We need a seven-axis desktop robot arm with a two-finger hand, for university labs and robotics courses. Students will program it, push it around by hand and run force-control experiments, so every joint has to report its position and let the computer limit its effort. People want arm-like motion: the elbow should be able to swing while the hand stays put. We expect to build 100 a year.

It should reach at least 450 mm from shoulder to wrist and lift 0.5 kg at full stretch. Lessons are short moves with waits in between, but tell me honestly what it can hold for longer. The arm must be able to lie level both in front and behind, the elbow should fold at least 140°, and the base, upper arm, forearm and hand should each twist at least 140° either way. Keep it under 2.2 kg so one student can carry it, under 800 mm tall when upright so it fits below the lab shelves, and on a foot no bigger than 150 x 120 mm. The labs clamp it to an ordinary desk with their own screw clamps. The rooms are dry and indoors. No loose cable along the arm, please; students catch their sleeves in it.

The labs already have 12 V, 10 A supplies (120 W) with a latching stop switch, and a computer with an RS-485 adapter, so it has to run from those through one cable. We are a small-batch robot workshop. We can't make moulds or other dedicated tooling for this volume, and one technician builds each arm at a bench with hand tools.

---

**What half a kilo at full stretch asks**

I take two links of 250 mm, which gives 500 mm from shoulder to wrist. The payload sits 93 mm beyond the wrist, between the fingers, so its moment at the shoulder is 0.5 x 9.81 x 0.593 = 2.9 N m. The arm's own links add about 4.1 N m, so the shoulder needs 7.0 N m. The elbow needs about 3.2 N m. The upper arm's twist joint sees nearly as much when the upper arm lies level and the forearm sticks out sideways. Wrist pitch needs only 0.5 N m.

**Where the seven axes go**

The joints are base pan J1, shoulder J2, arm twist J3, elbow J4, forearm twist J5, wrist pitch J6 and hand roll J7. The first three axes meet in one point, and so do the last three. The elbow can then swing about the line from shoulder to wrist while the hand stays still, and the joint angles have a direct solution.

The elbow must fold far. Two Ø50 tubes on the joint line would collide, so the upper arm's tube lies 30 mm behind that line and the forearm's 20 mm. Together that is 50 mm, the sum of the two radii, and the elbow folds to 160°.

**One large servo and seven small ones**

Separate motors, reducers, encoders and drivers would be eight small development jobs. Bus servos hold all four and accept a current limit, which is what force experiments need.

The small servo stalls at 4.1 N m. That suits every joint but the shoulder. Two of them there would give 8.2 N m and run at 85% of stall. One large servo gives 10.6 N m, runs at about 65%, and fits a shoulder ball of Ø69. The elbow runs at 78%.

A servo bears only about a fifth of stall without a pause: 2.1 N m for the large one and 0.82 for the small. Even the empty arm exceeds that at the shoulder when stretched out. Heat grows with the square of the torque, so the elbow can bear full stretch with the payload for only (0.82 / 3.2)² = 7% of the time; the arm waits upright. Straight and loaded, it can stay up to about 14° from upright, where the elbow needs 3.2 x sin 14° = 0.77 N m.

**Keeping the arm's moment off the servo shafts**

At J1 the 7 N m would tilt the servo's own Ø6 shaft: 32 x 7000 / (π x 6³) = 330 MPa, before its small bearings are considered. So J1, J3 and J5 each have a turned aluminium hub in a preloaded four-point thin-section bearing, 38.1 x 47.6 mm. The bearing's housing floats by 0.35 mm until its screws are tight, and so centres itself on the servo.

At J1 the bearing also sets the height. The servo hangs in a printed carrier whose 1.2 mm wings resist torque but give along the axis, so the two do not fight.

**A wrist short enough to work**

A J6 servo on its own axis would push the J7 horn to at least 11 + 36 = 47 mm from that axis. That adds about 0.2 N m at the elbow. I put the J7 servo on the axis instead, with its horn 19 mm out, and drive the wrist by a 3 mm pitch toothed belt from a servo 60 mm back in the forearm. Both pulleys have 28 teeth, so the working pull is 0.53 N m / 13.4 mm = 40 N. A roller on an eccentric stud tightens the belt from outside.

**Wires through joints that are not hollow**

The servos have no hole along their axes. At J1, J3 and J5 the lead therefore winds round the hub like a clock spring, between a Ø25 waist and a chamber wall of 25 mm radius. At J1 it makes 1030° at a mean radius of 18.75 mm, or 337 mm of lead. Over ±157° the mean radius moves between about 16 and 22 mm, so the lead is neither taut nor jammed. At J2 and J4 the lead loops under a cap, at J6 it passes a hollow axle, and at J7 it coils in a trough in the hand's adapter.

A trunk of thicker wire feeds a small board in the upper arm, which parts the supply between J3, J4 and the chain from J5 to the hand. At full stretch with the payload the arm takes about 6.6 A. The inlet fuse is to be 7 A; it isn't in the model yet. All servos stalled would draw 7 x 2.3 + 4.4 = 20.5 A, so the computer must share out the current.

**Shells without moulds**

Besides the turned finger bushes there are 24 different plastic pieces to make, which rules out moulds. Open frames of bent sheet would leave wires and pinch points exposed. I use powder-printed PA12 shells, mostly with 2.5 mm walls, split lengthwise and screwed from the far side into brass inserts. The full 7 N m on a Ø50 x 2.5 tube gives 7000 / 4220 mm³ = 1.7 MPa, so stiffness and screw seats matter more than the tube's strength; both are still to be worked out. Brass sleeves take the clamping force at the horn screws of shoulder and elbow and where the fork meets its hub, because nylon creeps. Bearing, pin and dowel seats are cut to size after printing.

Metal goes where loads concentrate. Hubs and bearing housings are turned from 6061-T6. Servo brackets, bearing retainers and the 4.76 mm base plate are laser-cut 5052-H32, with their precise holes and slots finished on the mill. These need only standard cutters and a press brake.

**A hand with one motor**

One finger bolts to the servo's horn and idler. The other turns on two stub pins and follows through gear teeth on both cheeks. The teeth are module 2 stub teeth at 25° on 12-tooth circles. They carry 0.41 N m / 12 mm = 34 N at continuous torque and five times that at stall; their strength in printed nylon must be calculated before release.

At its continuous 0.82 N m the servo gives each finger 0.41 N m / 0.06 m = 6.8 N at the tip. With friction of 0.3 two bare nylon tips would then hold 4.1 N, less than the payload's 4.9 N. So a rubber pad of 38 x 4 x 1.5 mm is glued to each tip, and stands proud of it to touch first. At a friction of 0.6, which is to be tested, the pads hold 2 x 0.6 x 6.8 = 8.2 N; the payload needs a friction of 4.9 / (2 x 6.8) = 0.36. Heavy things that slip more easily must be caged between the fingers, or squeezed harder for a short time.

**Building and servicing it**

The technician makes up the leads first, then builds upward: carrier, J1 hub and cone, shoulder bracket, upper arm, shoulder, forearm, wrist and hand. Each servo in a split shell is screwed to one half and connected before the other half closes. Caps turn on by a bayonet and cheek covers snap on, which leaves joint screws and belt adjustment within reach. Two screws under the plate release a hatch with the inlet board and its plugs. The price of this layout is about 190 screws.

**Against the brief**

- Reach of 450 mm: met, 500 mm.
- 0.5 kg at full stretch: met on torque for short moves, at about 65% of stall at the shoulder and 78% at the elbow. Heating over a lesson is to be tested. Holding that pose without a pause is missed, even empty; it needs stronger servos.
- Gripping 0.5 kg: met by estimate, since the rubber pads hold 8.2 N against the payload's 4.9 N. Their friction is to be tested, and so is caging. Round things slip out once each finger opens beyond arctan 0.6 = 31°, so wide ones must be caged.
- Elbow swing with the hand still: met within the joints' travel, since the axes meet at the shoulder and at the wrist.
- Level in front and behind: met, ±90°. Elbow fold: met, 160°. Twists: met, ±157° at base, upper arm and forearm, and ±167° at the hand.
- Under 2.2 kg: met by estimate. The links add up to about 1.9 kg, a little over my nominal 1.8 kg; to be weighed.
- Under 800 mm upright: met, 105 + 500 + 43 + 60 = 708 mm.
- Foot within 150 x 120 mm: met, 130 x 100 mm, with a 30 mm strip behind the cone for clamps on either side of the plug.
- Clamped to a desk: to be tested. When the loaded arm reaches back, clamps in the middle of that strip act only 15 mm from the plate's rear edge. The weight of arm and payload takes 1.9 N m of the moment, so they must hold (7.0 - 1.9) / 0.015 = 340 N together.
- 12 V, 10 A and one cable: met by estimate for the supply at 6.6 A, provided the software keeps its current limits. Not shown for the inlet fuse: only 0.4 A is left for J1 and for speeding up. The limits must add up to less than 7 A, and the draw is to be measured.
- No loose cable: met. Life of the coiled leads is to be tested.
- Position and effort at every joint: met by the servos.
- Pushing the arm by hand, and force control: to be tested, since the push must drive gears of up to 353:1 backwards. The software must make up for their friction and the arm's weight.
- No moulds, hand-tool assembly: met.
- 100 a year: not shown. That is about two arms a week, so the technician's hours must be timed on the first.

Three weak spots remain. The hand hangs on J7's horn alone, so that servo's shaft bears 0.5 x 9.81 x 0.074 = 0.36 N m from the payload; its life is to be tested. There are no brakes, so the arm sinks when the stop switch cuts the supply, and could pinch a hand or drop its load. Before students work with it, its reach must be marked on the desk and kept clear of hands while a program runs. Whoever pushes the arm must hold it with both hands, clear of the elbow's fold. The sinking itself stays open: J2, J3 and J4 need brakes or balancing springs, and I have yet to ask the labs whether rules alone will do. The vents are open and the joints unsealed, which suits only a dry room.

design.py (build123d, millimetres) builds the pieces and their assembly, and ends with product, the parts list, where each made piece names the folder of its shop programs. Its other words: bodies: what moves as one, the first standing still; joins: how the copies of a body hold; joints: a tree, each at 0 in the pose drawn; couples: gears, screws, belts and cables; cables: drawn only; order: each copy with the way it comes from, and how far; show: about six seconds of the product at work; stands: false if it is held, hung or bolted down; mounted: what a wall, door or bench holds; carries: the load of its use; yearly: how many are made in a year; spec: the ratings, loads, sizes and flows of such a product; drives: what moves each axis; tools: tool points with their payload. Part 1 of 3:

FILE: design.py
"""A seven-axis desktop arm with printed shells, eight bus servos and a two-finger hand.

Each link has its own frame: z runs along the link, y along the pitch axes, and -y is the near side.
"""
import functools
import math
from collections import namedtuple

from build123d import *


# ---------------------------------------------------------------- axes and pose
J2_Z = 105  # above the desk
J3_Z, UPPER_ARM = 65, 250  # from the shoulder
J5_Z, J6_SERVO_Z, FOREARM = 121, 190, 250  # from the elbow
J7_Z, FINGER_Z, FINGER_X = 19, 43, 12  # from the wrist
SHOULDER_ANGLE, ELBOW_ANGLE, WRIST_ANGLE, FINGER_ANGLE = -38, 130, 68.5, 28
TWIST_RANGE, PITCH_RANGE, ELBOW_RANGE, ROLL_RANGE, FINGER_RANGE = 157, 90, 160, 167, 95  # the fingers' from shut

# ---------------------------------------------------------------- printed shells
WALL, PLAY, SEAM, LEAD_IN = 2.5, 0.2, 0.6, 0.4
BLEND = 8  # between a tube and its bulb
BOSS_D, SPIGOT_D, SPIGOT_H, SHELL_SEAT = 8.5, 5.6, 1.5, 4.5  # M2.5 joints of the halves
CLEAR = {2: 2.4, 2.5: 2.9, 3: 3.4}  # clearance holes, ISO 273 medium
CLOSE = {2: 2.2, 2.5: 2.7}  # ISO 273 fine, where a printed piece meets only the machined holes of a horn
SINK, SUNK_HEAD = {2: 4.2, 2.5: 5.2}, 5.6  # counterbores; countersink for M2.5, ISO 10642
PITCH = {2: 0.4, 2.5: 0.45, 3: 0.5}
INSERT_L = {2: 3, 2.5: 4}
LIMITER_D = {2: 3.4, 2.5: 4}  # brass sleeves that take the clamping force of a screw
FAR = 60  # a cut this long leaves any link

# ---------------------------------------------------------------- leads: four single wires side by side
LEAD_D, TRUNK_D, LEAD_WAY = 1.3, 1.5, 5  # one wire of AWG 22, one of AWG 18, and a passage for four
SLEEVE_D, SLEEVE_BORE, SLEEVE_L, SLEEVE_HOLE, CLAMP_W, CLAMP_FACE = 5, 3, 5, 4.8, 9, 3.5  # a slit sleeve in a keyhole clamps a lead
IDLER_NOTCH, WIDEST_BEND = 4, 30  # how far off a pitch axis a lead leaves the idler; radius
Plug = namedtuple("Plug", "l t h seat shroud hole pins")  # seat and shroud: heights of its header's floor and rim; hole: for a pin, in the board
BUS = Plug(12, 3.8, 6.5, 1.6, 6, 0.95, tuple(((k - 1.5) * 2.5, 0) for k in range(4)))  # JST EH
CHAIN = Plug(12.3, 4.1, 7.5, 2.3, 7, 0.95, BUS.pins)  # JST XH: too thick for an EH header, so the chain fits only its fused outlet
SUPPLY = Plug(15.8, 7, 13.3, 3.2, 10.9, 1.7, tuple(((k - 1.5) * 3.96, 0) for k in range(4)))  # JST VH
TRUNK = Plug(6.9, 6.9, 14, 3.6, 9.9, 1, tuple((x, y) for y in (1.5, -1.5) for x in (-1.5, 1.5)))  # Molex Micro-Fit 3.0
SHROUD_T, PIN_TAIL, PLUG_GRIP, COUPLING_L = 1, 3, 0.04, 16.9
COUPLING_SEAT = TRUNK.seat + COUPLING_L - TRUNK.shroud

# ---------------------------------------------------------------- servos: z leaves the horn's face, the case reaches toward -x
Servo = namedtuple("Servo", "w l d nose corner horn_d horn_h boss_d pcd screw side_x side_gap corner_x corner_gap socket_x idler_bore")
SMALL = Servo(28.5, 46.5, 34, 11.25, 3.5, 20.5, 2, 8, 16, 2, (-4, -28), 12, (8, -32), 22, -16, 12)  # Dynamixel XM430
LARGE = Servo(33.5, 58.5, 44, 13.75, 3, 26, 2.5, 10, 22, 2.5, (-4, -36), 16, (10.5, -41.5), 27, -20, 16)  # Dynamixel XM540
HORN_SUNK, BOSS_H, CASE_TAP, CASE_EDGE, SHAFT_D, SHAFT_L = 2, 2, 4, 1, 6, 12
PLUG_SUNK, PLUG_INSET, CASE_CHANNEL = 7, 2.9, 6.4
FOUR, SIX, EIGHT = (45, 135, 225, 315), (45, 90, 135, 225, 270, 315), range(0, 360, 45)  # the horn holes in use
FINGER_FOUR = (0, 45, 225, 270)  # clear of the finger's teeth
FORK_SIX = [45 * (k - 2.5) for k in range(6)]  # clear of the groove by which the horn's boss enters the ear
SMALL_Y, LARGE_Y = SMALL.d / 2 + SMALL.horn_h, LARGE.d / 2 + LARGE.horn_h  # middle of the case to horn and idler

# ---------------------------------------------------------------- twist joints J1, J3 and J5: heights from the horn's face
Bearing = namedtuple("Bearing", "bore od w")
B6802, B6700, B686 = Bearing(15, 24, 5), Bearing(10, 15, 4), Bearing(6, 13, 5)
FOUR_POINT = Bearing(38.1, 47.625, 4.763)  # KAA15XL0, preloaded: it takes the arm's bending moment without the servo's shaft
HUB_FLOOR, HUB_L, RETAINER_T, RETAINER_BORE, NIP = 3, 14, 3.04, 18, 0.05  # the hub ends NIP short of the inner ring
HOUSING_NIP = 0.2  # the housing ends so far short of the outer ring, so that the narrowest ring is clamped too
BEARING_TOP = HUB_L - RETAINER_T
HUB_SEAT = BEARING_TOP - FOUR_POINT.w
HUB_BORE, HUB_WAIST, HUB_COLLAR, HUB_PRESS, HUB_CHAMFER = 20.5, 25, 41, 0.01, 0.3
SHIELD_D, SHIELD_Z, SHIELD_T = 43.6, 5, 0.7  # roof of the chamber in which the lead coils
HUB_HOLES, HUB_HORN = [(x, y) for x in (-9, 9) for y in (-11, 11)], [a + 90 for a in SIX]
DOWELS, DOWEL_D, DOWEL_L, DOWEL_SUNK, DOWEL_HOLE = [(11, -5.5), (-11, 5.5)], 2, 10, 3.5, 4.3  # ISO 2338
DOWEL_SLOT, DOWEL_LINE = (2.5, 2.04), math.degrees(math.atan2(DOWELS[0][1], DOWELS[0][0]))  # the second dowel's slot points at the first
HUB_SLOT, HUB_SLOT_Y, HUB_LEAD = (11.5, 9.7, 3), 7.5, (0, 14)  # the slot passes a lead with its plug
HOUSING_D, HOUSING_PCD, HOUSING_GRIP, LIP_D, FLOAT = 57.5, 52.5, 2.5, 44.5, 0.35  # a housing floats until its screws are tight
CHAMBER_R, CHAMBER_WALL, CHAMBER_TOP, DECK_T = 25, 1.5, 4.5, 2.5
DECK_CLAMP, COIL_R, COIL_Z = (18, -12), (23.5, 14), 1.5
SHEET, BEND_R = 1.9, 1.9
BRACKET_LEG_W, BRACKET_FOOT_W, BRACKET_FOOT_L, BRACKET_HOLE, BRACKET_EDGE, BRACKET_NOTCH = 23, 31, 24.5, 16, 4, 6
BRACKET_ROOT, BRACKET_CORNER = 2.5, 1  # inner and outer radii of the shoulder bracket's foot

# ---------------------------------------------------------------- base
PLATE_T = 4.76
PLATE_BACK, PLATE_CORNER = 80, 8
J1_Z = PLATE_T + SMALL.d + SMALL.horn_h  # the servo's back is level with the plate's face
RELIEF, RELIEF_DEPTH, RELIEF_Y = (SMALL.w + 2, SMALL.l + 2, 4), 0.6, SMALL.l / 2 - SMALL.nose  # in the plate, under the servo
CONE_R, CONE_TOP_R, CONE_TOP, CONE_WALL, CONE_DECK, CONE_EDGE = 50, 40, 55, 3, 7, 2
CONE_PCD, SCALLOP_W, SCALLOP_Z, SCALLOP_BOSS = 90, 7, 15, 12
SOCKET_Z, SOCKET_X, SOCKET_WALL, SOCKET_D, SOCKET_SPOT = 26.5, -38, 3, 16, 21  # GX16, M16 x 1
CARRIER_T, CARRIER_LUG, CARRIER_LUG_D, CARRIER_Y = 3, 5, 7.5, (-2, 33)
WING_T, WING_LIFT, WING_X, WING_Y = 1.2, 1, 38, (CARRIER_Y[0], 10)  # the carrier's wings, and the screws at their tips
CARRIER_HOLES = [(k * WING_X, y) for k in (-1, 1) for y in WING_Y]
CARRIER_PEG_D, CARRIER_PEGS = 2.5, [(k * WING_X, sum(WING_Y) / 2) for k in (-1, 1)]  # they place it on the plate
HATCH, HATCH_SUNK, HATCH_HOLES = (64, 23, 6), 0.3, [(-27.5, -20), (27.5, -20)]  # the inlet board comes out through it
BOARD_L, BOARD_W, BOARD_T, BOARD_R, BOARD_Y, BOARD_Z, SADDLE_T, SADDLE_POST = 46, 22, 1.6, 3, -25.5, 6, 2, 6.5
BOARD_HOLES = [(-19.5, -7), (19.5, -7)]
BOARD_INLET, BOARD_TRUNK, BOARD_OUTLET = (-12, 5), (13, 4), (9, -7)  # middles of its headers

# ---------------------------------------------------------------- shoulder and fork
FOOT_Z, FOOT_R, NECK_R, SHOULDER_R = 56, 33, 29, 34.5
FOOT_FLARE = [(FOOT_R, 62), (31.5, 68), (NECK_R, 75)]  # radius, height
SHOULDER_BOSSES = [(0, 129), (-25.5, 63.5), (25.5, 63.5)]
SPLICE_D, SPLICE_L, SPLICE_Z, SPLICE_LEAD_Z = 6, 10, 57, 59.4  # lies in the hole of the bracket, under the servo
COUPLING_X, COUPLING_Y, COUPLING_Z, CRADLE_T = 23, 12.3, 111.2, 1.5  # where the trunk is parted
EAR_R, EAR_POCKET, FORK_Y, ELBOW_Y = 26, 6, 35, 30
J3_SEAM = 49
# height, back, front, half width, corner radius
FORK_ROWS = [(0, -EAR_R, EAR_R, FORK_Y, 5), (5, -25.5, 25.5, FORK_Y, 5), (10, -24, 24, FORK_Y, 5), (15, -21.8, 21.8, FORK_Y, 5.4),
             (20, -20.4, 20.4, FORK_Y, 7), (25, -20.6, 20.6, 34.8, 10.5), (30, -23, 23, 34.4, 16), (35, -27.2, 27.2, 33.8, 23.5),
             (40, -30.8, 30.8, 33.2, 29), (45, -32.3, 32.3, 32.6, 31.2), (J3_SEAM, -32, 32, 32, 31)]
FORK_SLOT, FORK_SLOT_Y, FORK_POCKET = (9, 22), 7, (21, 27.5, 9, 17)
HORN_GRIP = {2: 4, 2.5: 3.5}  # under the screws of the ears, which go one diameter into a horn
CAP_D, CAP_FIELD, CAP_SUNK, CAP_RIM, CAP_T = 41, 36, 1, 1, 1.5
BAR_L, BAR_W, BAR_H, ELBOW_CAP_TURN = 25, 7, 2.2, 86
SKIRT_T, SKIRT_L, SKIRT_SLIT, CAP_TWIST = 1.6, 5, 0.6, 35  # bayonet
LUG_R, LUG_T, LUG_ARC, LUG_SPRING, LUG_GROOVE_R = 19.2, 1.6, 20, 48, 20.3
DETENT_R, DETENT, DETENT_CREST, DETENT_LEAD = 19.7, 0.55, 0.4, 20  # its teeth climb at DETENT_LEAD degrees and hold at 45

# ---------------------------------------------------------------- upper arm
TUBE_R, UPPER_X, UPPER_DOME_Z, BEND_Z, BEND_RADIUS, NECK_ANGLE, NECK_L = 25, -30, 80, 208.7, 28, 40, 31
ELBOW_R, ELBOW_FLAT, ELBOW_BOSS, J4_SERVO_ANGLE = 28.5, 20, 22.5, 45
# height, centre, radius
UPPER_BULB = [(40, 0, 34), (J3_SEAM, 0, 34), (58, 0, 34), (66, 0, 33.8), (74, -0.8, 32.6), (82, -2.2, 31), (90, -4, 29), (98, -6.4, 26.5),
              (106, -9.2, 22.9), (114, -12.6, 18.4), (120, -15.5, 14.5), (126, -19, 9.5)]
UPPER_BOSSES = [(-41, 72), (26, 75), (-47, 112), (-12, 128), (-47, 165), (-13, 198), (14, 264)]
UPPER_RIBS, UPPER_CLAMP = [128, 165, 198], (-24, 12, 186)
ARM_BOARD_L, ARM_BOARD_W, ARM_BOARD_Y, ARM_BOARD_Z = 32, 28, 13, 146.5
ARM_BOARD_HOLES = [(-11, 2), (11, 2)]
ARM_INLET, ARM_CHAIN, ARM_OUTLETS = (8, -7.5), (8, 10.4), dict(J3=(-8, -10), J4=(-8, 10))  # middles of its headers
VENT_L, VENT_W, VENT_PITCH = 13.5, 2.8, 6
J3_VENTS, J4_VENTS = (-36, 87), (-26, 224)

# ---------------------------------------------------------------- rear forearm
FORE_X, FORE_DOMES, FORE_NECK_ANGLE, J5_SEAM = -20, (52, 108), -25, 136
FORE_BULB = [(66, -6, 7), (72, -5.5, 12.5), (78, -5, 17.4), (85, -4.4, 21.8), (92, -3.4, 24.9), (100, -2.2, 27.8), (108, -1.2, 29.7),
             (117, -0.4, 30.8), (127, 0, 31.2), (J5_SEAM, 0, 31)]
ELBOW_ROWS = [(0, -EAR_R, EAR_R, ELBOW_Y, 5), (7, -25.1, 25.1, ELBOW_Y, 5), (14, -24, 21.9, ELBOW_Y, 5.2), (21, -23.6, 16, 29.9, 6.3),
              (28, -23.4, 12.9, 28.7, 9.7), (35, -23.2, 12.9, 26.5, 13.3), (42, -22.6, 13, 23.8, 15.6), (49, -21.6, 13, 21, 16.2),
              (56, -20, 13, 18, 15.5)]
FORE_BOSSES, FORE_CLAMP = [(-29, 35), (-3, 62), (-37, 74), (20, 110), (-33, 123)], (-22, 16, 64)
PEEP_HOLE, PEEP_D = (-15, 95.5), 2
HOOD_START, HOOD_ARC = 85, 86  # between its ears the neck covers this arc of the elbow, and ends in blunt lips

# ---------------------------------------------------------------- front forearm and wrist
FRONT_R, NOSE_Z, CHEEK_R, CHEEK_Y, CHEEK_EDGE, CHEEK_BLEND = 29, (188, 209), 18, 34, 6, 4
FRONT_BOSSES = [(x, z) for x in (-23, 23) for z in (146, 174)]
COVER_W, COVER_T, COVER_SUNK, PRY_SLOT = 22, 1.2, 1.4, (1.2, 4)
HOOK_X, HOOK_Z, HOOK_LEDGE, HOOK_T, HOOK_W, BARB, CATCH_T = -4.5, 12, 25, 0.9, 6, 0.5, 2.5
CHEEK_TROUGH, CHEEK_CLAMP = 17, (4.5, 28.6, 203)
BELT_PITCH, BELT_W, BELT_T, BELT_PLD, PULLEY_TEETH, GROOVE_W, GROOVE_DEPTH, GROOVE_EDGE = 3, 6, 1.2, 0.38, 28, 1.9, 1.2, 0.25  # GT 3 mm
PULLEY_R = PULLEY_TEETH * BELT_PITCH / 2 / math.pi - BELT_PLD
PULLEY_FLANGE_D, PULLEY_FLANGE, PULLEY_FACE, PULLEY_L, PULLEY_SEAT, STUB_PRESS = 29, 0.9, 6.6, 8.8, 3, 0.06
ROLLER_X, ECCENTRIC = 4.7, 1  # here the roller draws a belt of 213 taut; turning its stud gives or takes 1.1 of belt
STUD_Y, STUD_D, STUD_L, STUD_PLAY, STUD_FLANGE, STUD_FLANGE_T, STUD_COLLAR, STUD_COLLAR_T = 27, 7, 2.7, 0.04, 11, 1, 8, 0.3
STUD_PRESS, STUD_SLOT, STUD_TAP, STUD_WEB, WASHER_D, WASHER_T = 0.004, (1.6, 0.8), 4, 3.1, 9, 0.8  # washer ISO 7093
WRIST_R, WRIST_Y, WRIST_FLAT, WRIST_EDGE, WRIST_CORNER = 42.5, SMALL_Y, 18.5, 7, 3.5
WRIST_BOSSES = [(30, 6), (22, -24), (-16, -30)]
AXLE_Y, AXLE_BORE, WRIST_GROOVE, WRIST_CLAMP = 20, 11, (-11, -12, 9, 3.4), (18.5, 4.5, 6.5)

# ---------------------------------------------------------------- hand
ADAPTER_D, ADAPTER_T = 56, 2
ADAPTER_PILOT, ADAPTER_L, TROUGH_R, TROUGH_H = 43, 5.8, (10.25, 20.3), 4  # the gripper's lead coils in the trough
ADAPTER_SLOT, ADAPTER_SLOT_X, PALM_WAY = (15, 5.6), -13.1, 16.5  # the slot passes that lead with its plug
ROLL_COIL_R = (17.5, 12.5)
PAD_AT, PAD_D, PAD_T = (-8, 11), 6, 3  # clamps it against the gripper's servo
HAND_HOLES = [(x, y) for x in (-4, 4) for y in (-24.2, 24.2)]
FLANGE_R, FLANGE_TOP_R, FLANGE_TOP, FLANGE_SEAT = 27, 22, 27.5, 24
HAND_R, HAND_Y = 18, 19.2
FINGER_IN, FINGER_OUT, FINGER_HUB = 19.7, 24.2, 11.5
# outward from the pivot, along the closed finger
FINGER_OUTLINE = [(9, -5.5), (12.6, 0), (12.6, 39.7), (-6.5, 59.4), (-10.4, 59.9), (-10.4, 55.7), (-2, 46.2), (-2, 0)]
FINGER_PAD, FINGER_PAD_AT = (38, 4, 1.5), (-10.4, 57.8)  # rubber on the flat of the tip; shut, the two pads all but touch
FINGER_SCREWS, FINGER_POCKET = [(7.2, 41.2), (-6.75, 55.85)], (5.3, 29.6, 11.6, 18.4)
FINGER_SPIGOT = 2  # of a plate in that pocket, so that both cheeks share the torque
GEAR_MODULE, GEAR_TEETH, SECTOR_TEETH, PRESSURE_ANGLE, ADDENDUM, ROOT_FILLET, BACKLASH = 2, 12, 6, 25, 0.8, 0.5, 0.3  # stub teeth
OVAL_R, OVAL_T, OVAL_Y = 13, 3, 24.6
PIN_D, PIN_PLAY, PIN_PRESS, PIN_HEAD, PIN_HEAD_T = 6, 0.06, 0.06, 12, 1
PIN_BOSS_D, PIN_BOSS_H = 11, 2
BUSH_D, BUSH_PRESS, BUSH_FLANGE, BUSH_FLANGE_T = 9, 0.08, 11, 0.4
PIN_L, BUSH_L = OVAL_Y - SMALL.d / 2 - PIN_HEAD_T - PLAY, FINGER_OUT - FINGER_IN - PIN_BOSS_H
PIN_SEAT_L = HAND_Y + PIN_BOSS_H - OVAL_Y + PIN_L

UP = (Align.CENTER, Align.CENTER, Align.MIN)
DOWN = (Align.CENTER, Align.CENTER, Align.MAX)
CUT = Mode.SUBTRACT
NEAR_SIDE, FAR_SIDE = -1, 1


def polar(r, angle):
    return r * math.cos(math.radians(angle)), r * math.sin(math.radians(angle))


def frame(origin, z, x):
    return Plane(origin, x_dir=x, z_dir=z).location


def side_plane(y):
    """A sketch on it reads (x, z); it extrudes toward the near side."""
    return Plane.XZ.offset(-y)


def facing(side, x, y, z):
    """A place on one side of a link whose z points away from the middle."""
    return frame((x, side * y, z), (0, side, 0), (1, 0, 0))


def from_below(x, y, z):
    return frame((x, y, z), (0, 0, -1), (1, 0, 0))


# Where the servos sit in their links
SERVO_1 = frame((0, 0, J1_Z), (0, 0, 1), (0, -1, 0))
SERVO_2 = frame((0, -LARGE_Y, J2_Z), (0, -1, 0), (0, 0, 1))
SERVO_3 = frame((0, 0, J3_Z), (0, 0, -1), (1, 0, 0))
SERVO_4 = Pos(0, 0, UPPER_ARM) * Rot(0, J4_SERVO_ANGLE, 0) * frame((0, -SMALL_Y, 0), (0, -1, 0), (0, 0, 1))
SERVO_5 = frame((0, 0, J5_Z), (0, 0, 1), (1, 0, 0))
SERVO_6 = frame((0, -SMALL_Y, J6_SERVO_Z), (0, -1, 0), (0, 0, 1))
SERVO_7 = frame((0, 0, J7_Z), (0, 0, 1), (1, 0, 0))
SERVO_8 = frame((-FINGER_X, -SMALL_Y, FINGER_Z), (0, -1, 0), (-1, 0, 0))
FORE_NECK = Rot(0, FORE_NECK_ANGLE, 0)


def horn_holes(s, angles):
    return [polar(s.pcd / 2, a) for a in angles]


def side_holes(s, side):
    """Mouths of the four tapped holes in one flank of a servo, z outward."""
    return [facing(side, x, s.w / 2, -s.horn_h - s.d / 2 + k * s.side_gap / 2) for x in s.side_x for k in (-1, 1)]


def back(s):
    """The middle of the idler's seat on the back of the case, z outward."""
    return frame((0, 0, -s.horn_h - s.d), (0, 0, -1), (1, 0, 0))


def back_holes(s):
    """Mouths of the four corner holes in the back; the last two lie far from the axis."""
    return [back(s) * Pos(x, k * s.corner_gap / 2, 0) for x in s.corner_x for k in (-1, 1)]


def case_holes(s):
    ends = [frame((s.nose - s.l, j * 8, -s.horn_h - s.d / 2 + k * s.side_gap / 2), (-1, 0, 0), (0, 1, 0)) for j in (-1, 1) for k in (-1, 1)]
    return side_holes(s, 1) + side_holes(s, -1) + back_holes(s) + ends + [back(s) * Pos(0, 0, -HORN_SUNK)]


def socket(s, side):
    """The top of the plug in one of the two bus sockets, z the way that the wires leave."""
    return back(s) * Pos(s.socket_x, -side * (s.w / 2 - PLUG_INSET), -PLUG_SUNK) * Rot(0, 0, 90 - 90 * side)


def ring_of(r, count, first=0):
    return [polar(r, first + 360 * k / count) for k in range(count)]


def deck_clamp(side):
    """The sleeve beside one flank of a twist joint's servo: z along the lead, and the keyhole open toward -y."""
    return Pos(SMALL.socket_x, side * DECK_CLAMP[0], DECK_CLAMP[1]) * Rot(0, 0, 90 - 90 * side)


CONE_HOLES, HOUSING_HOLES = ring_of(CONE_PCD / 2, 6, 30), ring_of(HOUSING_PCD / 2, 6, 30)
INLET_BOARD, ARM_BOARD = Pos(0, BOARD_Y, BOARD_Z), facing(NEAR_SIDE, UPPER_X, -ARM_BOARD_Y, ARM_BOARD_Z)
COUPLING = facing(NEAR_SIDE, COUPLING_X, -COUPLING_Y, COUPLING_Z)


# ================================================================ features that several pieces share
def rods(spots, d, y0, y1):
    """Round bars along y, through the (x, z) spots."""
    with BuildPart() as bars:
        with BuildSketch(side_plane(y0)):
            with Locations(*spots):
                Circle(d / 2)
        extrude(amount=y0 - y1)
    return bars.part


def block(x, y, z):
    """A box between the limits given for each axis."""
    return Solid.make_box(*(abs(b - a) for a, b in (x, y, z)), Plane((min(x), min(y), min(z))))


def counterbores(mouths, d, grip, series=CLEAR):
    """Holes for screws of size d that go into these mouths through grip mm of plastic."""
    with BuildPart() as holes:
        with Locations(*mouths):
            Cylinder(series[d] / 2, grip + 1, align=UP)
        with Locations(*(m * Pos(0, 0, grip) for m in mouths)):
            Cylinder(SINK[d] / 2, FAR / 2, align=UP)
    return holes.part


def pads(mouths):
    """Bosses that stand on these mouths and reach out to the wall."""
    with BuildPart() as bosses:
        with Locations(*mouths):
            Cylinder(BOSS_D / 2, FAR / 2, align=UP)
    return bosses.part


def clamp_bosses(clamps, reach=FAR / 2):
    """Blocks round these sleeves, which reach out to the wall."""
    with BuildPart() as bosses:
        with Locations(*(at * Pos(0, -CLAMP_FACE, 0) for at in clamps)):
            Box(CLAMP_W, CLAMP_FACE + reach, SLEEVE_L, align=(Align.CENTER, Align.MIN, Align.MIN))
    return bosses.part


def keyholes(clamps):
    """The seats of these sleeves, each with a slit through which the wires are laid in."""
    with BuildPart() as holes:
        with Locations(*clamps):
            Cylinder(SLEEVE_HOLE / 2, SLEEVE_L, align=UP)
            Box(SLEEVE_BORE, LEAD_WAY, SLEEVE_L, align=(Align.CENTER, Align.MAX, Align.MIN))
    return holes.part


def sector(r, start, arc):
    with BuildSketch() as fan:
        with BuildLine():
            rim = CenterArc((0, 0), r, start, arc)
            Polyline(rim @ 1, (0, 0), rim @ 0)
        make_face()
    return fan.sketch


def crease(part, *bodies):
    """The edges along which two bodies of a part meet."""
    skins = [b.shells()[0] for b in bodies]
    return [e for e in part.edges() if all(s.distance_to(e @ 0.5) < 1e-3 for s in skins)]


def bulb(rows, wall=0):
    with BuildPart() as body:
        for z, x, r in rows:
            with BuildSketch(Plane.XY.offset(z)):
                with Locations(Location((x, 0), 90)):
                    Circle(r - wall)
        loft()
    return body.part


def neck(rows, wall=0):
    with BuildPart() as body:
        for z, x0, x1, y, r in rows:
            with BuildSketch(Plane.XY.offset(z)):
                with Locations(((x0 + x1) / 2, 0)):
                    RectangleRounded(x1 - x0 - 2 * wall, 2 * (y - wall), r - wall)
        loft()
    return body.part


def fork_skin(rows):
    """A neck that ends in round ears."""
    z, x0, x1, y, r = rows[0]
    with BuildPart() as body:
        with BuildSketch():
            RectangleRounded(x1 - x0, 2 * y, r)
            split(bisect_by=Plane.YZ)
        revolve(axis=Axis.Y, revolution_arc=180)
        add(neck(rows))
    return body.part


def ball(r):
    with BuildPart() as body:
        Sphere(r, rotation=(90, 0, 0))
    return body.part


def ball_room(r, flat):
    """The room between a fork's ears, which lie at y = +-flat, for a ball of radius r."""
    with BuildPart() as room:
        add(ball(r))
        add(rods([(0, 0)], 2 * (EAR_R + 2 * SEAM), -flat, flat))
        Box(3 * r, 2 * flat, 3 * r, mode=Mode.INTERSECT)
    return room.part


@functools.cache
def servo_block(s, play=0):
    with BuildPart() as case:
        with BuildSketch(Plane.XY.offset(play - s.horn_h)) as outline:
            with Locations((s.nose - s.l / 2, 0)):
                Rectangle(s.l + 2 * play, s.w + 2 * play)
            chamfer(outline.vertices(), s.corner)
        extrude(amount=-s.d - 2 * play)
        chamfer(case.edges().filter_by(Axis.Z, reverse=True), CASE_EDGE)
    return case.part


def servo_pocket(s, at, seat=(0, 0, 0)):
    """Room for a servo. It has no play toward the face that it is screwed to, which lies the way of seat."""
    return Pos(*(-PLAY * v for v in seat)) * at * servo_block(s, PLAY)


@functools.cache
def twist_seat():
    """Room for a bearing housing behind the end wall of a link, and the holes for its screws; from the horn's face."""
    with BuildPart() as room:
        with Locations((0, 0, BEARING_TOP)):
            Cylinder(HOUSING_D / 2 + FLOAT, BEARING_TOP - CHAMBER_TOP, align=DOWN)
            Cylinder(LIP_D / 2, HUB_L, align=UP)
            with Locations(*HOUSING_HOLES):
                Cylinder(2.5 / 2 + FLOAT, HOUSING_GRIP, align=UP)
                with Locations((0, 0, HOUSING_GRIP)):
                    Cylinder(SINK[2.5] / 2, HOUSING_GRIP, align=UP)
    return room.part


def coil_chamber(r, side):
    """A deck of radius r, level with a servo's face, and the wall within which the lead coils. It comes up through a notch at one side."""
    floor = -SMALL.horn_h - PLAY
    with BuildPart() as chamber:
        with BuildSketch(Plane.XZ):
            Polygon((0, floor - DECK_T), (r, floor - DECK_T), (r, floor), (0, floor), align=None)
            with Locations((CHAMBER_R, floor)):
                Rectangle(CHAMBER_WALL, CHAMBER_TOP - floor, align=Align.MIN)
        revolve(axis=Axis.Z)
        with Locations(deck_clamp(side) * Pos(0, -CLAMP_W / 2, SLEEVE_L)):
            Box(CLAMP_W, CLAMP_W - 1, COIL_Z - DECK_CLAMP[1] - SLEEVE_L, align=(Align.CENTER, Align.MIN, Align.MIN), mode=CUT)
    return chamber.part


def detent_tooth(way):
    """The tooth on a cap's lug points outward (way 1), that in the ear inward (-1). Their steep flanks meet when the cap is locked."""
    corners = [(1, 1), (0, 0), (0, -DETENT_CREST), (1, -DETENT_CREST - 1 / math.tan(math.radians(DETENT_LEAD)))]  # under the crest, along the rim
    with BuildSketch() as tooth:
        Polygon(*(polar(DETENT_R + way * (DETENT / 2 - under), way * math.degrees((along - DETENT / 2) / DETENT_R)) for under, along in corners), align=None)
    return tooth.sketch


@functools.cache
def cap_seat():
    """Pocket in an ear for the horn screws, with the bayonet of its cap; z = 0 is the ear's face."""
    with BuildPart() as room:
        with Locations((0, 0, -CAP_SUNK)):
            Cylinder(CAP_D / 2 + PLAY, 3, align=UP)
        Cylinder(CAP_FIELD / 2 + PLAY, EAR_POCKET, align=DOWN)
        with BuildSketch(Plane.XY.offset(-SKIRT_L - PLAY)):
            with PolarLocations(0, 2):
                add(sector(LUG_GROOVE_R, -LUG_ARC / 2 - 1, LUG_ARC + CAP_TWIST + 2))
                add(detent_tooth(-1), mode=CUT)
        extrude(amount=LUG_T + PLAY + 0.05)
        with BuildSketch(Plane.XY.offset(-SKIRT_L - PLAY)):
            with PolarLocations(0, 2):
                add(sector(LUG_GROOVE_R, CAP_TWIST - LUG_ARC / 2 - 1, LUG_ARC + 2))
        extrude(amount=SKIRT_L)
    return room.part


def half(shell, side, bosses):
    """One half of a shell. The far one has spigots and screw seats, the near one holes for inserts."""
    with BuildPart() as piece:
        add(shell)
        split(bisect_by=Plane.XZ, keep=Keep.TOP if side == NEAR_SIDE else Keep.BOTTOM)
        if side == FAR_SIDE:
            with Locations(*(facing(NEAR_SIDE, x, 0, z) for x, z in bosses)):
                Cone(SPIGOT_D / 2, SPIGOT_D / 2 - PLAY, SPIGOT_H, align=UP)
            add(counterbores([facing(FAR_SIDE, x, -SPIGOT_H, z) for x, z in bosses], 2.5, SHELL_SEAT + SPIGOT_H), mode=CUT)
        else:
            add(rods(bosses, SPIGOT_D + PLAY, 0, -SPIGOT_H), mode=CUT)
            add(rods(bosses, 2.5 + 1, 0, -SPIGOT_H - INSERT_L[2.5] - 1.5), mode=CUT)
    return piece.part


# ================================================================ base
def make_base_plate():
    with BuildPart() as plate:
        with BuildSketch() as outline:
            with BuildLine():
                nose = CenterArc((0, 0), CONE_R, -90, 180)
                Polyline(nose @ 1, (-PLATE_BACK, CONE_R), (-PLATE_BACK, -CONE_R), nose @ 0)
            make_face()
            fillet(outline.vertices().group_by(Axis.X)[0], PLATE_CORNER)
            with Locations(*CONE_HOLES):
                Circle(3 / 2, mode=CUT)
            with Locations((0, BOARD_Y)):
                RectangleRounded(*HATCH, mode=CUT)
            with Locations(*CARRIER_PEGS):
                Circle(CARRIER_PEG_D / 2 + PLAY, mode=CUT)
        extrude(amount=PLATE_T)
        with BuildSketch(Plane.XY.offset(PLATE_T)):
            with Locations((0, RELIEF_Y)):
                RectangleRounded(*RELIEF)
        extrude(amount=-RELIEF_DEPTH, mode=CUT)
        with Locations(*(from_below(x, y, 0) for x, y in CARRIER_HOLES)):
            CounterSinkHole(CLEAR[2.5] / 2, SUNK_HEAD / 2, counter_sink_angle=90)
    return plate.part


def make_base_cone():
    inlet = frame((SOCKET_X, 0, SOCKET_Z), (-1, 0, 0), (0, 0, 1))
    with BuildPart(mode=Mode.PRIVATE) as room:
        with Locations((0, 0, PLATE_T)):
            Cone(CONE_R - CONE_WALL, CONE_TOP_R - CONE_WALL, CONE_TOP - PLATE_T, align=UP)
        split(bisect_by=Plane.XY.offset(CONE_TOP - CONE_DECK), keep=Keep.BOTTOM)
        with Locations(*CONE_HOLES):
            Cylinder(SCALLOP_BOSS / 2, CONE_TOP, align=UP, mode=CUT)
        with Locations(inlet * Pos(0, 0, -SOCKET_WALL)):
            Cylinder(SOCKET_SPOT / 2 + WALL, FAR, align=UP, mode=CUT)
    with BuildPart() as cone:
        with Locations((0, 0, PLATE_T)):
            Cone(CONE_R, CONE_TOP_R, CONE_TOP - PLATE_T, align=UP)
        fillet(cone.edges().sort_by(Axis.Z)[-1], CONE_EDGE)
        add(room.part, mode=CUT)
        with BuildSketch(Plane.XY.offset(SCALLOP_Z)):
            with PolarLocations(CONE_PCD / 2 + SCALLOP_W / 2, 6, start_angle=30):
                SlotCenterToCenter(SCALLOP_W, SCALLOP_W)
        extrude(amount=CONE_TOP, mode=CUT)
        with Locations(*CONE_HOLES):
            Cylinder(CLEAR[3] / 2, SCALLOP_Z, align=UP, mode=CUT)
        add(SERVO_1 * twist_seat(), mode=CUT)
        with Locations((0, 0, CONE_TOP - CONE_DECK)):
            Cone(HOUSING_D / 2 + FLOAT + 1, HOUSING_D / 2 + FLOAT, 1, align=UP, mode=CUT)
        with Locations(inlet):
            Cylinder(SOCKET_SPOT / 2, FAR, align=UP, mode=CUT)
            Cylinder(SOCKET_D / 2 + 0.1, 2 * SOCKET_WALL, align=DOWN, mode=CUT)
    return cone.part


def make_servo_carrier():  # its wings take the servo's torque, and give along the axis, so that the bearing alone sets the height
    top, w, clamp = J1_Z - SMALL.horn_h - PLAY, SMALL.w / 2, [SERVO_1 * deck_clamp(1)]
    window = -SMALL.socket_x - CLAMP_W / 2, -SMALL.socket_x + CLAMP_W / 2
    with BuildPart() as carrier:
        with BuildSketch(Plane.XY.offset(PLATE_T + WING_LIFT)):
            Polygon((0, WING_Y[0]), (WING_X, WING_Y[0]), (WING_X, WING_Y[1]), (w + CARRIER_T, CARRIER_Y[1]), (0, CARRIER_Y[1]), align=None)
            mirror(about=Plane.YZ)
        extrude(amount=WING_T)
        with BuildSketch(Plane.XY.offset(PLATE_T)):  # a foot at each tip, which reaches on to the hatch
            front = Vector(WING_X, WING_Y[0])
            for end in ((WING_X, WING_Y[1]), HATCH_HOLES[1]):
                SlotCenterPoint((front + end) / 2, front, CARRIER_LUG_D)
            mirror(about=Plane.YZ)
        extrude(amount=CARRIER_T)
        add(block((-w - CARRIER_T, w + CARRIER_T), CARRIER_Y, (PLATE_T + WING_LIFT, top - DECK_T)))
        add(SERVO_1 * coil_chamber(CHAMBER_R + CHAMBER_WALL, 1))
        with Locations(*((x, y, PLATE_T) for x, y in CARRIER_HOLES + HATCH_HOLES)):
            Cylinder(CARRIER_LUG_D / 2, CARRIER_LUG, align=UP)
            Cylinder((2.5 + 1) / 2, CARRIER_LUG, align=UP, mode=CUT)
        with Locations(*(from_below(x, y, PLATE_T) for x, y in CARRIER_PEGS)):
            Cylinder(CARRIER_PEG_D / 2, CARRIER_PEG_D, align=UP)
        chamfer(carrier.edges().group_by(Axis.Z)[0], LEAD_IN)
        add(block((-w, w), (-SMALL.nose - PLAY, FAR), (0, top + 2 * PLAY)), mode=CUT)
        with Locations(*(SERVO_1 * m for side in (-1, 1) for m in side_holes(SMALL, side))):
            Cylinder(CLEAR[2.5] / 2, CARRIER_T, align=UP, mode=CUT)
        add(block((-w - CARRIER_T - 1, 0), window, (0, PLATE_T + PLUG_SUNK + 2)), mode=CUT)  # for the servo's own lead
        add(block((0, w + CARRIER_T), window, (PLATE_T + CARRIER_T, top)), mode=CUT)  # for the trunk
        add(clamp_bosses(clamp, CLAMP_W / 2))
        add(keyholes(clamp), mode=CUT)
    return carrier.part


def make_board_saddle():  # carries the inlet board, and shuts the hatch
    l, w, r = HATCH
    with BuildPart() as saddle:
        with BuildSketch(Plane.XY.offset(HATCH_SUNK)):
            RectangleRounded(l - 2 * PLAY, w - 2 * PLAY, r - PLAY)
        extrude(amount=PLATE_T - HATCH_SUNK)
        with BuildSketch(Plane.XY.offset(HATCH_SUNK + SADDLE_T)):  # room for the board's pins
            RectangleRounded(BOARD_L - WALL, BOARD_W - WALL, BOARD_R)
        extrude(amount=PLATE_T, mode=CUT)
        with Locations(*((x, y, BOARD_Z) for x, y in BOARD_HOLES)):
            Cylinder(SADDLE_POST / 2, BOARD_Z - HATCH_SUNK, align=DOWN)
            Cylinder((2.5 + 1) / 2, BOARD_Z, align=DOWN, mode=CUT)
        with Locations(*(from_below(x, y - BOARD_Y, HATCH_SUNK) for x, y in HATCH_HOLES)):
            CounterSinkHole(CLEAR[2.5] / 2, SUNK_HEAD / 2, counter_sink_angle=90)
    return saddle.part


def bare_board(l, w, holes, headers):
    with BuildPart() as board:
        with BuildSketch():
            RectangleRounded(l, w, BOARD_R)
            with Locations(*holes):
                Circle(CLOSE[2.5] / 2, mode=CUT)
            for p, middle in headers:
                with Locations(middle), Locations(*p.pins):
                    Circle(p.hole / 2, mode=CUT)
        extrude(amount=BOARD_T)
    return board.part


def make_inlet_board():
    return bare_board(BOARD_L, BOARD_W, BOARD_HOLES, [(SUPPLY, BOARD_INLET), (TRUNK, BOARD_TRUNK), (BUS, BOARD_OUTLET)])


def make_arm_board():
    return bare_board(ARM_BOARD_L, ARM_BOARD_W, ARM_BOARD_HOLES, [(TRUNK, ARM_INLET), (CHAIN, ARM_CHAIN), *((BUS, at) for at in ARM_OUTLETS.values())])


# ================================================================ twist joints and servo brackets
def make_twist_hub():
    seat, c, top, roof = (FOUR_POINT.bore + HUB_PRESS) / 2, HUB_CHAMFER, BEARING_TOP - NIP, SHIELD_Z + SHIELD_T
    pilot, bore, waist, collar, shield = SMALL.boss_d / 2, HUB_BORE / 2, HUB_WAIST / 2, HUB_COLLAR / 2, SHIELD_D / 2
    with BuildPart() as hub:
        with BuildSketch(Plane.XZ):
            Polygon((pilot + c, 0), (waist - c, 0), (waist, c), (waist, SHIELD_Z), (shield, SHIELD_Z), (shield, roof), (collar, roof), (collar, HUB_SEAT),
                    (seat, HUB_SEAT), (seat, top - c), (seat - c, top), (bore + c, top), (bore, top - c), (bore, HUB_FLOOR), (pilot, HUB_FLOOR),
                    (pilot, c), align=None)
        revolve(axis=Axis.Z)
        with BuildSketch():
            with Locations(*horn_holes(SMALL, HUB_HORN)):
                Circle(CLEAR[2] / 2)
            with Locations(*HUB_HOLES):
                Circle(2.5 / 2)
            with Locations((0, HUB_SLOT_Y)):
                RectangleRounded(*HUB_SLOT, align=(Align.CENTER, Align.MIN))
        extrude(amount=top, mode=CUT)
        with Locations(*((x, y, top) for x, y in DOWELS)):
            Cylinder(DOWEL_D / 2, DOWEL_HOLE, align=DOWN, mode=CUT)
    return hub.part


def dowel_seats():
    """A hole that locates a metal piece on its hub, and a slot that only clocks it."""
    with BuildSketch() as seats:
        with Locations(DOWELS[0]):
            Circle(DOWEL_D / 2)
        with Locations(DOWELS[1]):
            SlotOverall(*DOWEL_SLOT, rotation=DOWEL_LINE)
    return seats.sketch


def make_bearing_retainer():  # clamps the inner ring on its hub, and holds the lead's sleeve
    with BuildPart() as ring:
        with BuildSketch():
            Circle(HUB_COLLAR / 2)
            Circle(RETAINER_BORE / 2, mode=CUT)
            with Locations(*HUB_HOLES):
                Circle(CLEAR[2.5] / 2, mode=CUT)
            add(dowel_seats(), mode=CUT)
            with Locations(HUB_LEAD):
                Circle(SLEEVE_HOLE / 2, mode=CUT)
                Rectangle(SLEEVE_BORE, HUB_LEAD[1], align=(Align.CENTER, Align.MAX), mode=CUT)
        extrude(amount=RETAINER_T)
    return ring.part


def make_bearing_housing():  # its screws clamp the outer ring against the end wall of a link
    rim, seat, lip, c, top = HOUSING_D / 2, FOUR_POINT.od / 2, LIP_D / 2, HUB_CHAMFER, BEARING_TOP - HOUSING_NIP
    with BuildPart() as housing:
        with BuildSketch(Plane.XZ):
            Polygon((lip, SHIELD_Z), (rim, SHIELD_Z), (rim, top - c), (rim - c, top), (seat + c, top), (seat, top - c), (seat, HUB_SEAT), (lip, HUB_SEAT), align=None)
        revolve(axis=Axis.Z)
        with Locations(*((x, y, top) for x, y in HOUSING_HOLES)):
            Hole(2.5 / 2)
    return housing.part


def bracket_holes(s, axis_z):
    """(y, z) of the holes in a bracket's legs."""
    return [(k * s.side_gap / 2, axis_z + x) for x in s.side_x for k in (-1, 1)]


def bracket_notches():
    """For the lead, at both ends of a bracket's foot, so that it fits either way round."""
    with BuildSketch() as notches:
        with PolarLocations(HUB_LEAD[1] + BRACKET_NOTCH / 2, 2, start_angle=90):
            SlotCenterToCenter(BRACKET_NOTCH, BRACKET_NOTCH)
    return notches.sketch


def shoulder_foot():
    """The arm's whole moment bends this foot, and most where it widens for the hub's screws: there it has fillets."""
    l, w = BRACKET_FOOT_L + 2 * BRACKET_ROOT, BRACKET_LEG_W + 2 * BRACKET_ROOT
    with BuildSketch() as foot:
        Rectangle(l, w)
        with GridLocations(l, w, 2, 2):
            Circle(BRACKET_ROOT, mode=CUT)
        RectangleRounded(BRACKET_FOOT_L, BRACKET_FOOT_W, BRACKET_CORNER)
    return foot.sketch


def forearm_foot():
    with BuildSketch() as foot:
        RectangleRounded(BRACKET_FOOT_L, BRACKET_FOOT_W, BRACKET_EDGE - 1)
    return foot.sketch


def servo_bracket(s, axis_z, foot):
    """A U of sheet that stands on a hub and holds a servo by its flanks, with the servo's axis at axis_z."""
    inner, top = s.w / 2, axis_z + s.side_x[0] + BRACKET_EDGE
    with BuildPart() as bracket:
        with BuildSketch(Plane.XZ) as section:
            Polygon((-inner - SHEET, top), (-inner - SHEET, 0), (inner + SHEET, 0), (inner + SHEET, top), (inner, top), (inner, SHEET),
                    (-inner, SHEET), (-inner, top), align=None)
            fillet(section.vertices().group_by(Axis.Y)[1], BEND_R)
            fillet(section.vertices().group_by(Axis.Y)[0], BEND_R + SHEET)
        extrude(amount=BRACKET_LEG_W / 2, both=True)
        fillet(bracket.edges().filter_by(Axis.X).group_by(Axis.Z)[-1], BRACKET_EDGE - 1)
        extrude(foot, amount=SHEET)
        with BuildSketch():
            Circle(BRACKET_HOLE / 2)
            with Locations(*HUB_HOLES):
                Circle(CLEAR[2.5] / 2)
            add(dowel_seats())
            add(bracket_notches())
        extrude(amount=SHEET, mode=CUT)
        with BuildSketch(Plane.YZ):
            with Locations(*bracket_holes(s, axis_z)):
                Circle(CLEAR[2.5] / 2)
        extrude(amount=s.w, both=True, mode=CUT)
    return bracket.part


J2_ABOVE_HUB, J6_ABOVE_HUB = J2_Z - J1_Z - HUB_L, J6_SERVO_Z - J5_Z - HUB_L


def make_shoulder_bracket():
    return servo_bracket(LARGE, J2_ABOVE_HUB, shoulder_foot())


def make_forearm_bracket():
    return servo_bracket(SMALL, J6_ABOVE_HUB, forearm_foot())


# ================================================================ shoulder
SHOULDER_MOUNTS = [SERVO_2 * m for m in back_holes(LARGE)[2:]]
MOUNT_GRIP = 3  # plastic under an M2.5 x 6 that goes into a servo


def shoulder_body(wall=0):
    with BuildPart() as body:
        with BuildSketch(Plane.XZ) as outline:
            with BuildLine():
                flare = Spline(*((r - wall, z) for r, z in FOOT_FLARE), tangents=((0, 1), (0, 1)))
                waist_z = J2_Z - math.sqrt((SHOULDER_R - wall) ** 2 - (NECK_R - wall) ** 2)
                Line(flare @ 1, (NECK_R - wall, waist_z))
                RadiusArc((NECK_R - wall, waist_z), (0, J2_Z + SHOULDER_R - wall), wall - SHOULDER_R, short_sagitta=True)
                Polyline((0, J2_Z + SHOULDER_R - wall), (0, FOOT_Z), (FOOT_R - wall, FOOT_Z), flare @ 0)
            make_face()
            if not wall:
                fillet(outline.vertices().sort_by_distance((NECK_R, waist_z))[0], WALL)
                fillet(outline.vertices().sort_by_distance((FOOT_R, FOOT_Z))[0], 1)
        revolve(axis=Axis.Z)
    return body.part


@functools.cache
def shoulder_shell():
    axis, flat, w = [(0, J2_Z)], LARGE_Y - 2 * PLAY, TRUNK.l / 2 + SHROUD_T - PLUG_GRIP / 2
    with BuildPart(mode=Mode.PRIVATE) as room:
        add(shoulder_body(WALL))
        for side in (NEAR_SIDE, FAR_SIDE):
            add(rods(axis, 2 * (EAR_R + SEAM + 2), side * (LARGE.d / 2), side * FAR), mode=CUT)
        add(rods(SHOULDER_BOSSES, BOSS_D, -FAR, FAR), mode=CUT)
        add(pads(SHOULDER_MOUNTS), mode=CUT)
        add(COUPLING * block((-w - CRADLE_T, FAR), (-w - CRADLE_T, w + CRADLE_T), (LEAD_WAY, COUPLING_Y)), mode=CUT)  # cradle
        add(COUPLING * block((-w, w), (-w, w), (0, COUPLING_L)))
        add(COUPLING * block((-w - CRADLE_T, 0), (-SLEEVE_BORE / 2, SLEEVE_BORE / 2), (0, COUPLING_L)))
    with BuildPart() as shell:
        add(shoulder_body())
        add(room.part, mode=CUT)
        for side in (NEAR_SIDE, FAR_SIDE):
            add(rods(axis, 2 * (EAR_R + SEAM), side * flat, side * FAR), mode=CUT)
        add(servo_pocket(LARGE, SERVO_2, (0, 1, 0)), mode=CUT)
        add(rods(axis, LARGE.horn_d + 2 * SEAM, -FAR, FAR), mode=CUT)
    return shell.part


def make_shoulder_near():
    return half(shoulder_shell(), NEAR_SIDE, SHOULDER_BOSSES)


def make_shoulder_far():
    with BuildPart() as piece:
        add(half(shoulder_shell(), FAR_SIDE, SHOULDER_BOSSES))
        add(counterbores(SHOULDER_MOUNTS, 2.5, MOUNT_GRIP), mode=CUT)
    return piece.part


def ear_holes(s, angles):
    """(x, z) of the horn screws about a pitch axis; 0 degrees lies along the link."""
    return [(y, x) for x, y in horn_holes(s, angles)]


def horn_seat(s, side, angles):
    """Holes in an ear, and the spot face for the screws' heads. The near ear takes the horn's torque, and has a limiter in each hole."""
    face = s.d / 2 + s.horn_h
    with BuildPart() as seat:
        add(rods(ear_holes(s, angles), (LIMITER_D if side == NEAR_SIDE else CLOSE)[s.screw], side * face, side * FAR))
        add(rods([(0, 0)], s.pcd + SINK[s.screw], side * (face + HORN_GRIP[s.screw]), side * FAR))
    return seat.part

def make_shoulder_fork():
    hub_z, floor = J3_Z - HUB_L, FORK_Y - EAR_POCKET
    with BuildPart() as fork:
        add(fork_skin(FORK_ROWS))
        add(ball_room(SHOULDER_R + SEAM, LARGE_Y), mode=CUT)
        with BuildPart(mode=Mode.PRIVATE) as relief:  # for the shoulder's neck at both ends of travel
            with Locations(*(Rot(0, k * (PITCH_RANGE + 1), 0) * Pos(0, 0, -EAR_R / 2) for k in (-1, 1))):
                Cylinder(NECK_R + SEAM, EAR_R, align=DOWN)
            Box(2 * FAR, 2 * LARGE_Y, 2 * FAR, mode=Mode.INTERSECT)
        add(relief.part, mode=CUT)
        with Locations((0, 0, J3_SEAM)):
            Cylinder(HUB_COLLAR / 2, hub_z - J3_SEAM, align=UP)
        for side in (NEAR_SIDE, FAR_SIDE):
            add(facing(side, 0, FORK_Y, 0) * cap_seat(), mode=CUT)
        add(horn_seat(LARGE, NEAR_SIDE, FORK_SIX), mode=CUT)
        add(horn_seat(LARGE, FAR_SIDE, FOUR), mode=CUT)
        add(rods([(0, 0)], LARGE.idler_bore, 0, FAR), mode=CUT)
        with BuildSketch(side_plane(-LARGE_Y)):  # way in for the horn's boss
            SlotCenterPoint((0, -EAR_R / 2), (0, 0), LARGE.boss_d + PLAY)
        extrude(amount=BOSS_H + PLAY, mode=CUT)
        with Locations(*((x, y, hub_z) for x, y in HUB_HOLES)):
            Cylinder(LIMITER_D[2.5] / 2, HORN_GRIP[2.5], align=DOWN, mode=CUT)
            with Locations((0, 0, -HORN_GRIP[2.5])):
                Cylinder(SINK[2.5] / 2, EAR_R, align=DOWN, mode=CUT)
        with Locations(*((-x, y, hub_z) for x, y in DOWELS)):
            Cylinder(DOWEL_D / 2, DOWEL_HOLE, align=DOWN, mode=CUT)
        with BuildSketch(Plane.XY.offset(hub_z)):  # passes the trunk with its plug
            with Locations((0, FORK_SLOT_Y)):
                RectangleRounded(*FORK_SLOT, 2)
        extrude(amount=-EAR_R, mode=CUT)
        with BuildSketch(Plane.XY.offset(J3_SEAM)) as pockets:  # lightening pockets under the seam
            Circle(FORK_POCKET[1])
            Circle(FORK_POCKET[0], mode=CUT)
            Rectangle(2 * LEAD_WAY, FAR, align=(Align.CENTER, Align.MIN), mode=CUT)
            Rectangle(2 * FAR, WALL, mode=CUT)
        extrude(amount=-FORK_POCKET[2], mode=CUT)
        with BuildSketch(Plane.XY.offset(J3_SEAM)):  # deeper over the ears
            add(pockets.sketch_local)
            Rectangle(EAR_R + WALL, 2 * FAR, mode=Mode.INTERSECT)
        extrude(amount=-FORK_POCKET[3], mode=CUT)
        with BuildSketch(Plane.YZ):  # the trunk's groove runs out at the ear's tip, so that the fork slides on over it
            Circle(SHOULDER_R + LEAD_WAY + 2)
            Rectangle(floor + LEAD_IN, 2 * FAR, align=(Align.MIN, Align.CENTER), mode=Mode.INTERSECT)
        extrude(amount=LEAD_WAY / 2, both=True, mode=CUT)
    return fork.part


def make_joint_cap():
    with BuildPart() as cap:
        with BuildSketch(Plane.XZ) as section:
            Polygon((0, 0), (CAP_FIELD / 2 - CAP_RIM / 2, 0), (CAP_FIELD / 2, CAP_RIM), (CAP_D / 2, CAP_RIM), (CAP_D / 2, -CAP_SUNK),
                    (CAP_FIELD / 2, -CAP_SUNK), (CAP_FIELD / 2, -SKIRT_L), (CAP_FIELD / 2 - SKIRT_T, -SKIRT_L),
                    (CAP_FIELD / 2 - SKIRT_T, -CAP_T), (0, -CAP_T), align=None)
            fillet(section.vertices().group_by(Axis.Y)[-1], 0.6)
        revolve(axis=Axis.Z)
        with BuildSketch():
            RectangleRounded(BAR_L, BAR_W, 1)
        extrude(amount=BAR_H)
        fillet(cap.edges().group_by(Axis.Z)[-1], 0.6)
        with BuildSketch(Plane.XY.offset(-SKIRT_L)):  # bayonet lugs
            with PolarLocations(0, 2):
                add(sector(LUG_R, -LUG_ARC / 2, LUG_ARC))
                add(detent_tooth(1))
            Circle(CAP_FIELD / 2 - SKIRT_T / 2, mode=CUT)
        extrude(amount=LUG_T)
        with BuildSketch(Plane.XY.offset(-CAP_T)):  # slits that let each lug spring over its detent
            with PolarLocations(0, 2):
                add(sector(CAP_D / 2, -LUG_ARC / 2 - 3, LUG_SPRING))
        extrude(amount=-SKIRT_SLIT, mode=CUT)
        with BuildSketch(Plane.XY.offset(-CAP_T)):
            with PolarLocations(0, 2):
                add(sector(CAP_D / 2, -LUG_ARC / 2 - 3, 3))
        extrude(amount=-SKIRT_L, mode=CUT)
    return cap.part


# ================================================================ upper arm
UPPER_MOUNTS = [SERVO_3 * m for m in side_holes(SMALL, -1)] + [SERVO_4 * m for m in back_holes(SMALL)[2:]]
ELBOW_MOUNTS = [SERVO_4 * m for m in side_holes(SMALL, 1)[::2]]  # these take the elbow's torque in tension
UPPER_CLAMPS = [SERVO_3 * deck_clamp(-1), Pos(UPPER_CLAMP)]
ARM_POSTS = [ARM_BOARD * from_below(x, y, 0) for x, y in ARM_BOARD_HOLES]


def upper_tube(r):
    with BuildPart() as tube:
        with BuildSketch(Plane.XZ):
            with BuildLine():
                dome = CenterArc((UPPER_X, UPPER_DOME_Z), r, -90, -90)
                Polyline(dome @ 1, (UPPER_X - r, BEND_Z), (UPPER_X, BEND_Z), dome @ 0)
            make_face()
        revolve(axis=Axis((UPPER_X, 0, 0), (0, 0, 1)))
        revolve(tube.faces().filter_by(GeomType.PLANE), Axis((UPPER_X + BEND_RADIUS, 0, BEND_Z), (0, 1, 0)), NECK_ANGLE)
        extrude(tube.faces().filter_by(GeomType.PLANE), amount=NECK_L)
    return tube.part


@functools.cache
def upper_arm_shell():
    elbow, axis = Pos(0, 0, UPPER_ARM), [(0, UPPER_ARM)]
    with BuildPart(mode=Mode.PRIVATE) as room:
        add(bulb(UPPER_BULB, WALL))
        add(upper_tube(TUBE_R - WALL))
        add(elbow * ball(ELBOW_R - WALL))
        add(block((-FAR, FAR), (-FAR, FAR), (0, J3_Z - HUB_SEAT)), mode=CUT)
        add(SERVO_3 * coil_chamber(FAR, -1), mode=CUT)
        for side in (NEAR_SIDE, FAR_SIDE):
            add(rods(axis, 2 * (EAR_R + SEAM + WALL), side * SMALL.d / 2, side * FAR), mode=CUT)
        with BuildSketch(*(Plane.XY.offset(z) for z in UPPER_RIBS)):
            with Locations((UPPER_X, 0)):
                Circle(TUBE_R - 1)
                Circle(TUBE_R - 3 * WALL, mode=CUT)
        extrude(amount=1, both=True, mode=CUT)
        with BuildSketch(Plane(SERVO_4 * frame((-26, 0, -SMALL_Y), (1, 0, 0), (0, 1, 0)))):  # rib round the elbow servo
            Circle(TUBE_R + WALL)
            Rectangle(2 * FAR, 2 * LEAD_WAY, mode=CUT)
        extrude(amount=DECK_T / 2, both=True, mode=CUT)
        add(rods(UPPER_BOSSES, BOSS_D, -FAR, FAR), mode=CUT)
        add(pads(UPPER_MOUNTS + ELBOW_MOUNTS + ARM_POSTS), mode=CUT)
        add(clamp_bosses(UPPER_CLAMPS), mode=CUT)
    tube, swell = upper_tube(TUBE_R), bulb(UPPER_BULB)
    with BuildPart() as shell:
        add([swell, tube])
        fillet(crease(shell.part, swell, tube), BLEND - 2)
        split(bisect_by=Plane.XY.offset(J3_SEAM + SEAM))
        fillet(shell.faces().filter_by(GeomType.PLANE).sort_by(Axis.Z)[0].edges(), 1.5)
        add(elbow * ball(ELBOW_R))
        add(room.part, mode=CUT)
        for side in (NEAR_SIDE, FAR_SIDE):
            add(rods(axis, 2 * (EAR_R + SEAM), side * ELBOW_FLAT, side * FAR), mode=CUT)
        add(rods(axis, ELBOW_BOSS + 2 * SEAM, -FAR, FAR), mode=CUT)
        add(SERVO_3 * twist_seat(), mode=CUT)
        add(servo_pocket(SMALL, SERVO_3, (0, 1, 0)), mode=CUT)
        add(servo_pocket(SMALL, SERVO_4, Vector(-1, 1, 0).rotate(Axis.Y, J4_SERVO_ANGLE)), mode=CUT)
        with BuildSketch(Plane.XZ):  # vents over both servos
            with Locations(Location(J3_VENTS), Location(J4_VENTS, 90 - NECK_ANGLE)):
                with GridLocations(0, VENT_PITCH, 1, 3):
                    SlotOverall(VENT_L, VENT_W)
        extrude(amount=FAR, mode=CUT)
    return shell.part


def make_upper_arm_near():
    return half(upper_arm_shell(), NEAR_SIDE, UPPER_BOSSES)


def make_upper_arm_far():
    with BuildPart() as piece:
        add(half(upper_arm_shell(), FAR_SIDE, UPPER_BOSSES))
        add(counterbores(UPPER_MOUNTS + ELBOW_MOUNTS, 2.5, MOUNT_GRIP), mode=CUT)
        add(keyholes(UPPER_CLAMPS), mode=CUT)
        with Locations(*ARM_POSTS):
            Cylinder((2.5 + 1) / 2, INSERT_L[2.5] + 1, align=UP, mode=CUT)
    return piece.part


# ================================================================ rear forearm
FORE_MOUNTS = [SERVO_5 * m for m in side_holes(SMALL, 1)]
FORE_CLAMPS = [SERVO_5 * deck_clamp(1), Pos(FORE_CLAMP)]
ELBOW_CAPS = {NEAR_SIDE: Rot(0, ELBOW_CAP_TURN, 0) * facing(NEAR_SIDE, 0, ELBOW_Y, 0), FAR_SIDE: FORE_NECK * facing(FAR_SIDE, 0, ELBOW_Y, 0)}


def fore_tube(r):
    with BuildPart() as tube:
        with BuildSketch(Plane.XZ):
            with BuildLine():
                rear = CenterArc((FORE_X, FORE_DOMES[0]), r, -90, -90)
                front = CenterArc((FORE_X, FORE_DOMES[1]), r, 180, -90)
                Line(rear @ 1, front @ 0)
                Line(front @ 1, rear @ 0)
            make_face()
        revolve(axis=Axis((FORE_X, 0, 0), (0, 0, 1)))
    return tube.part
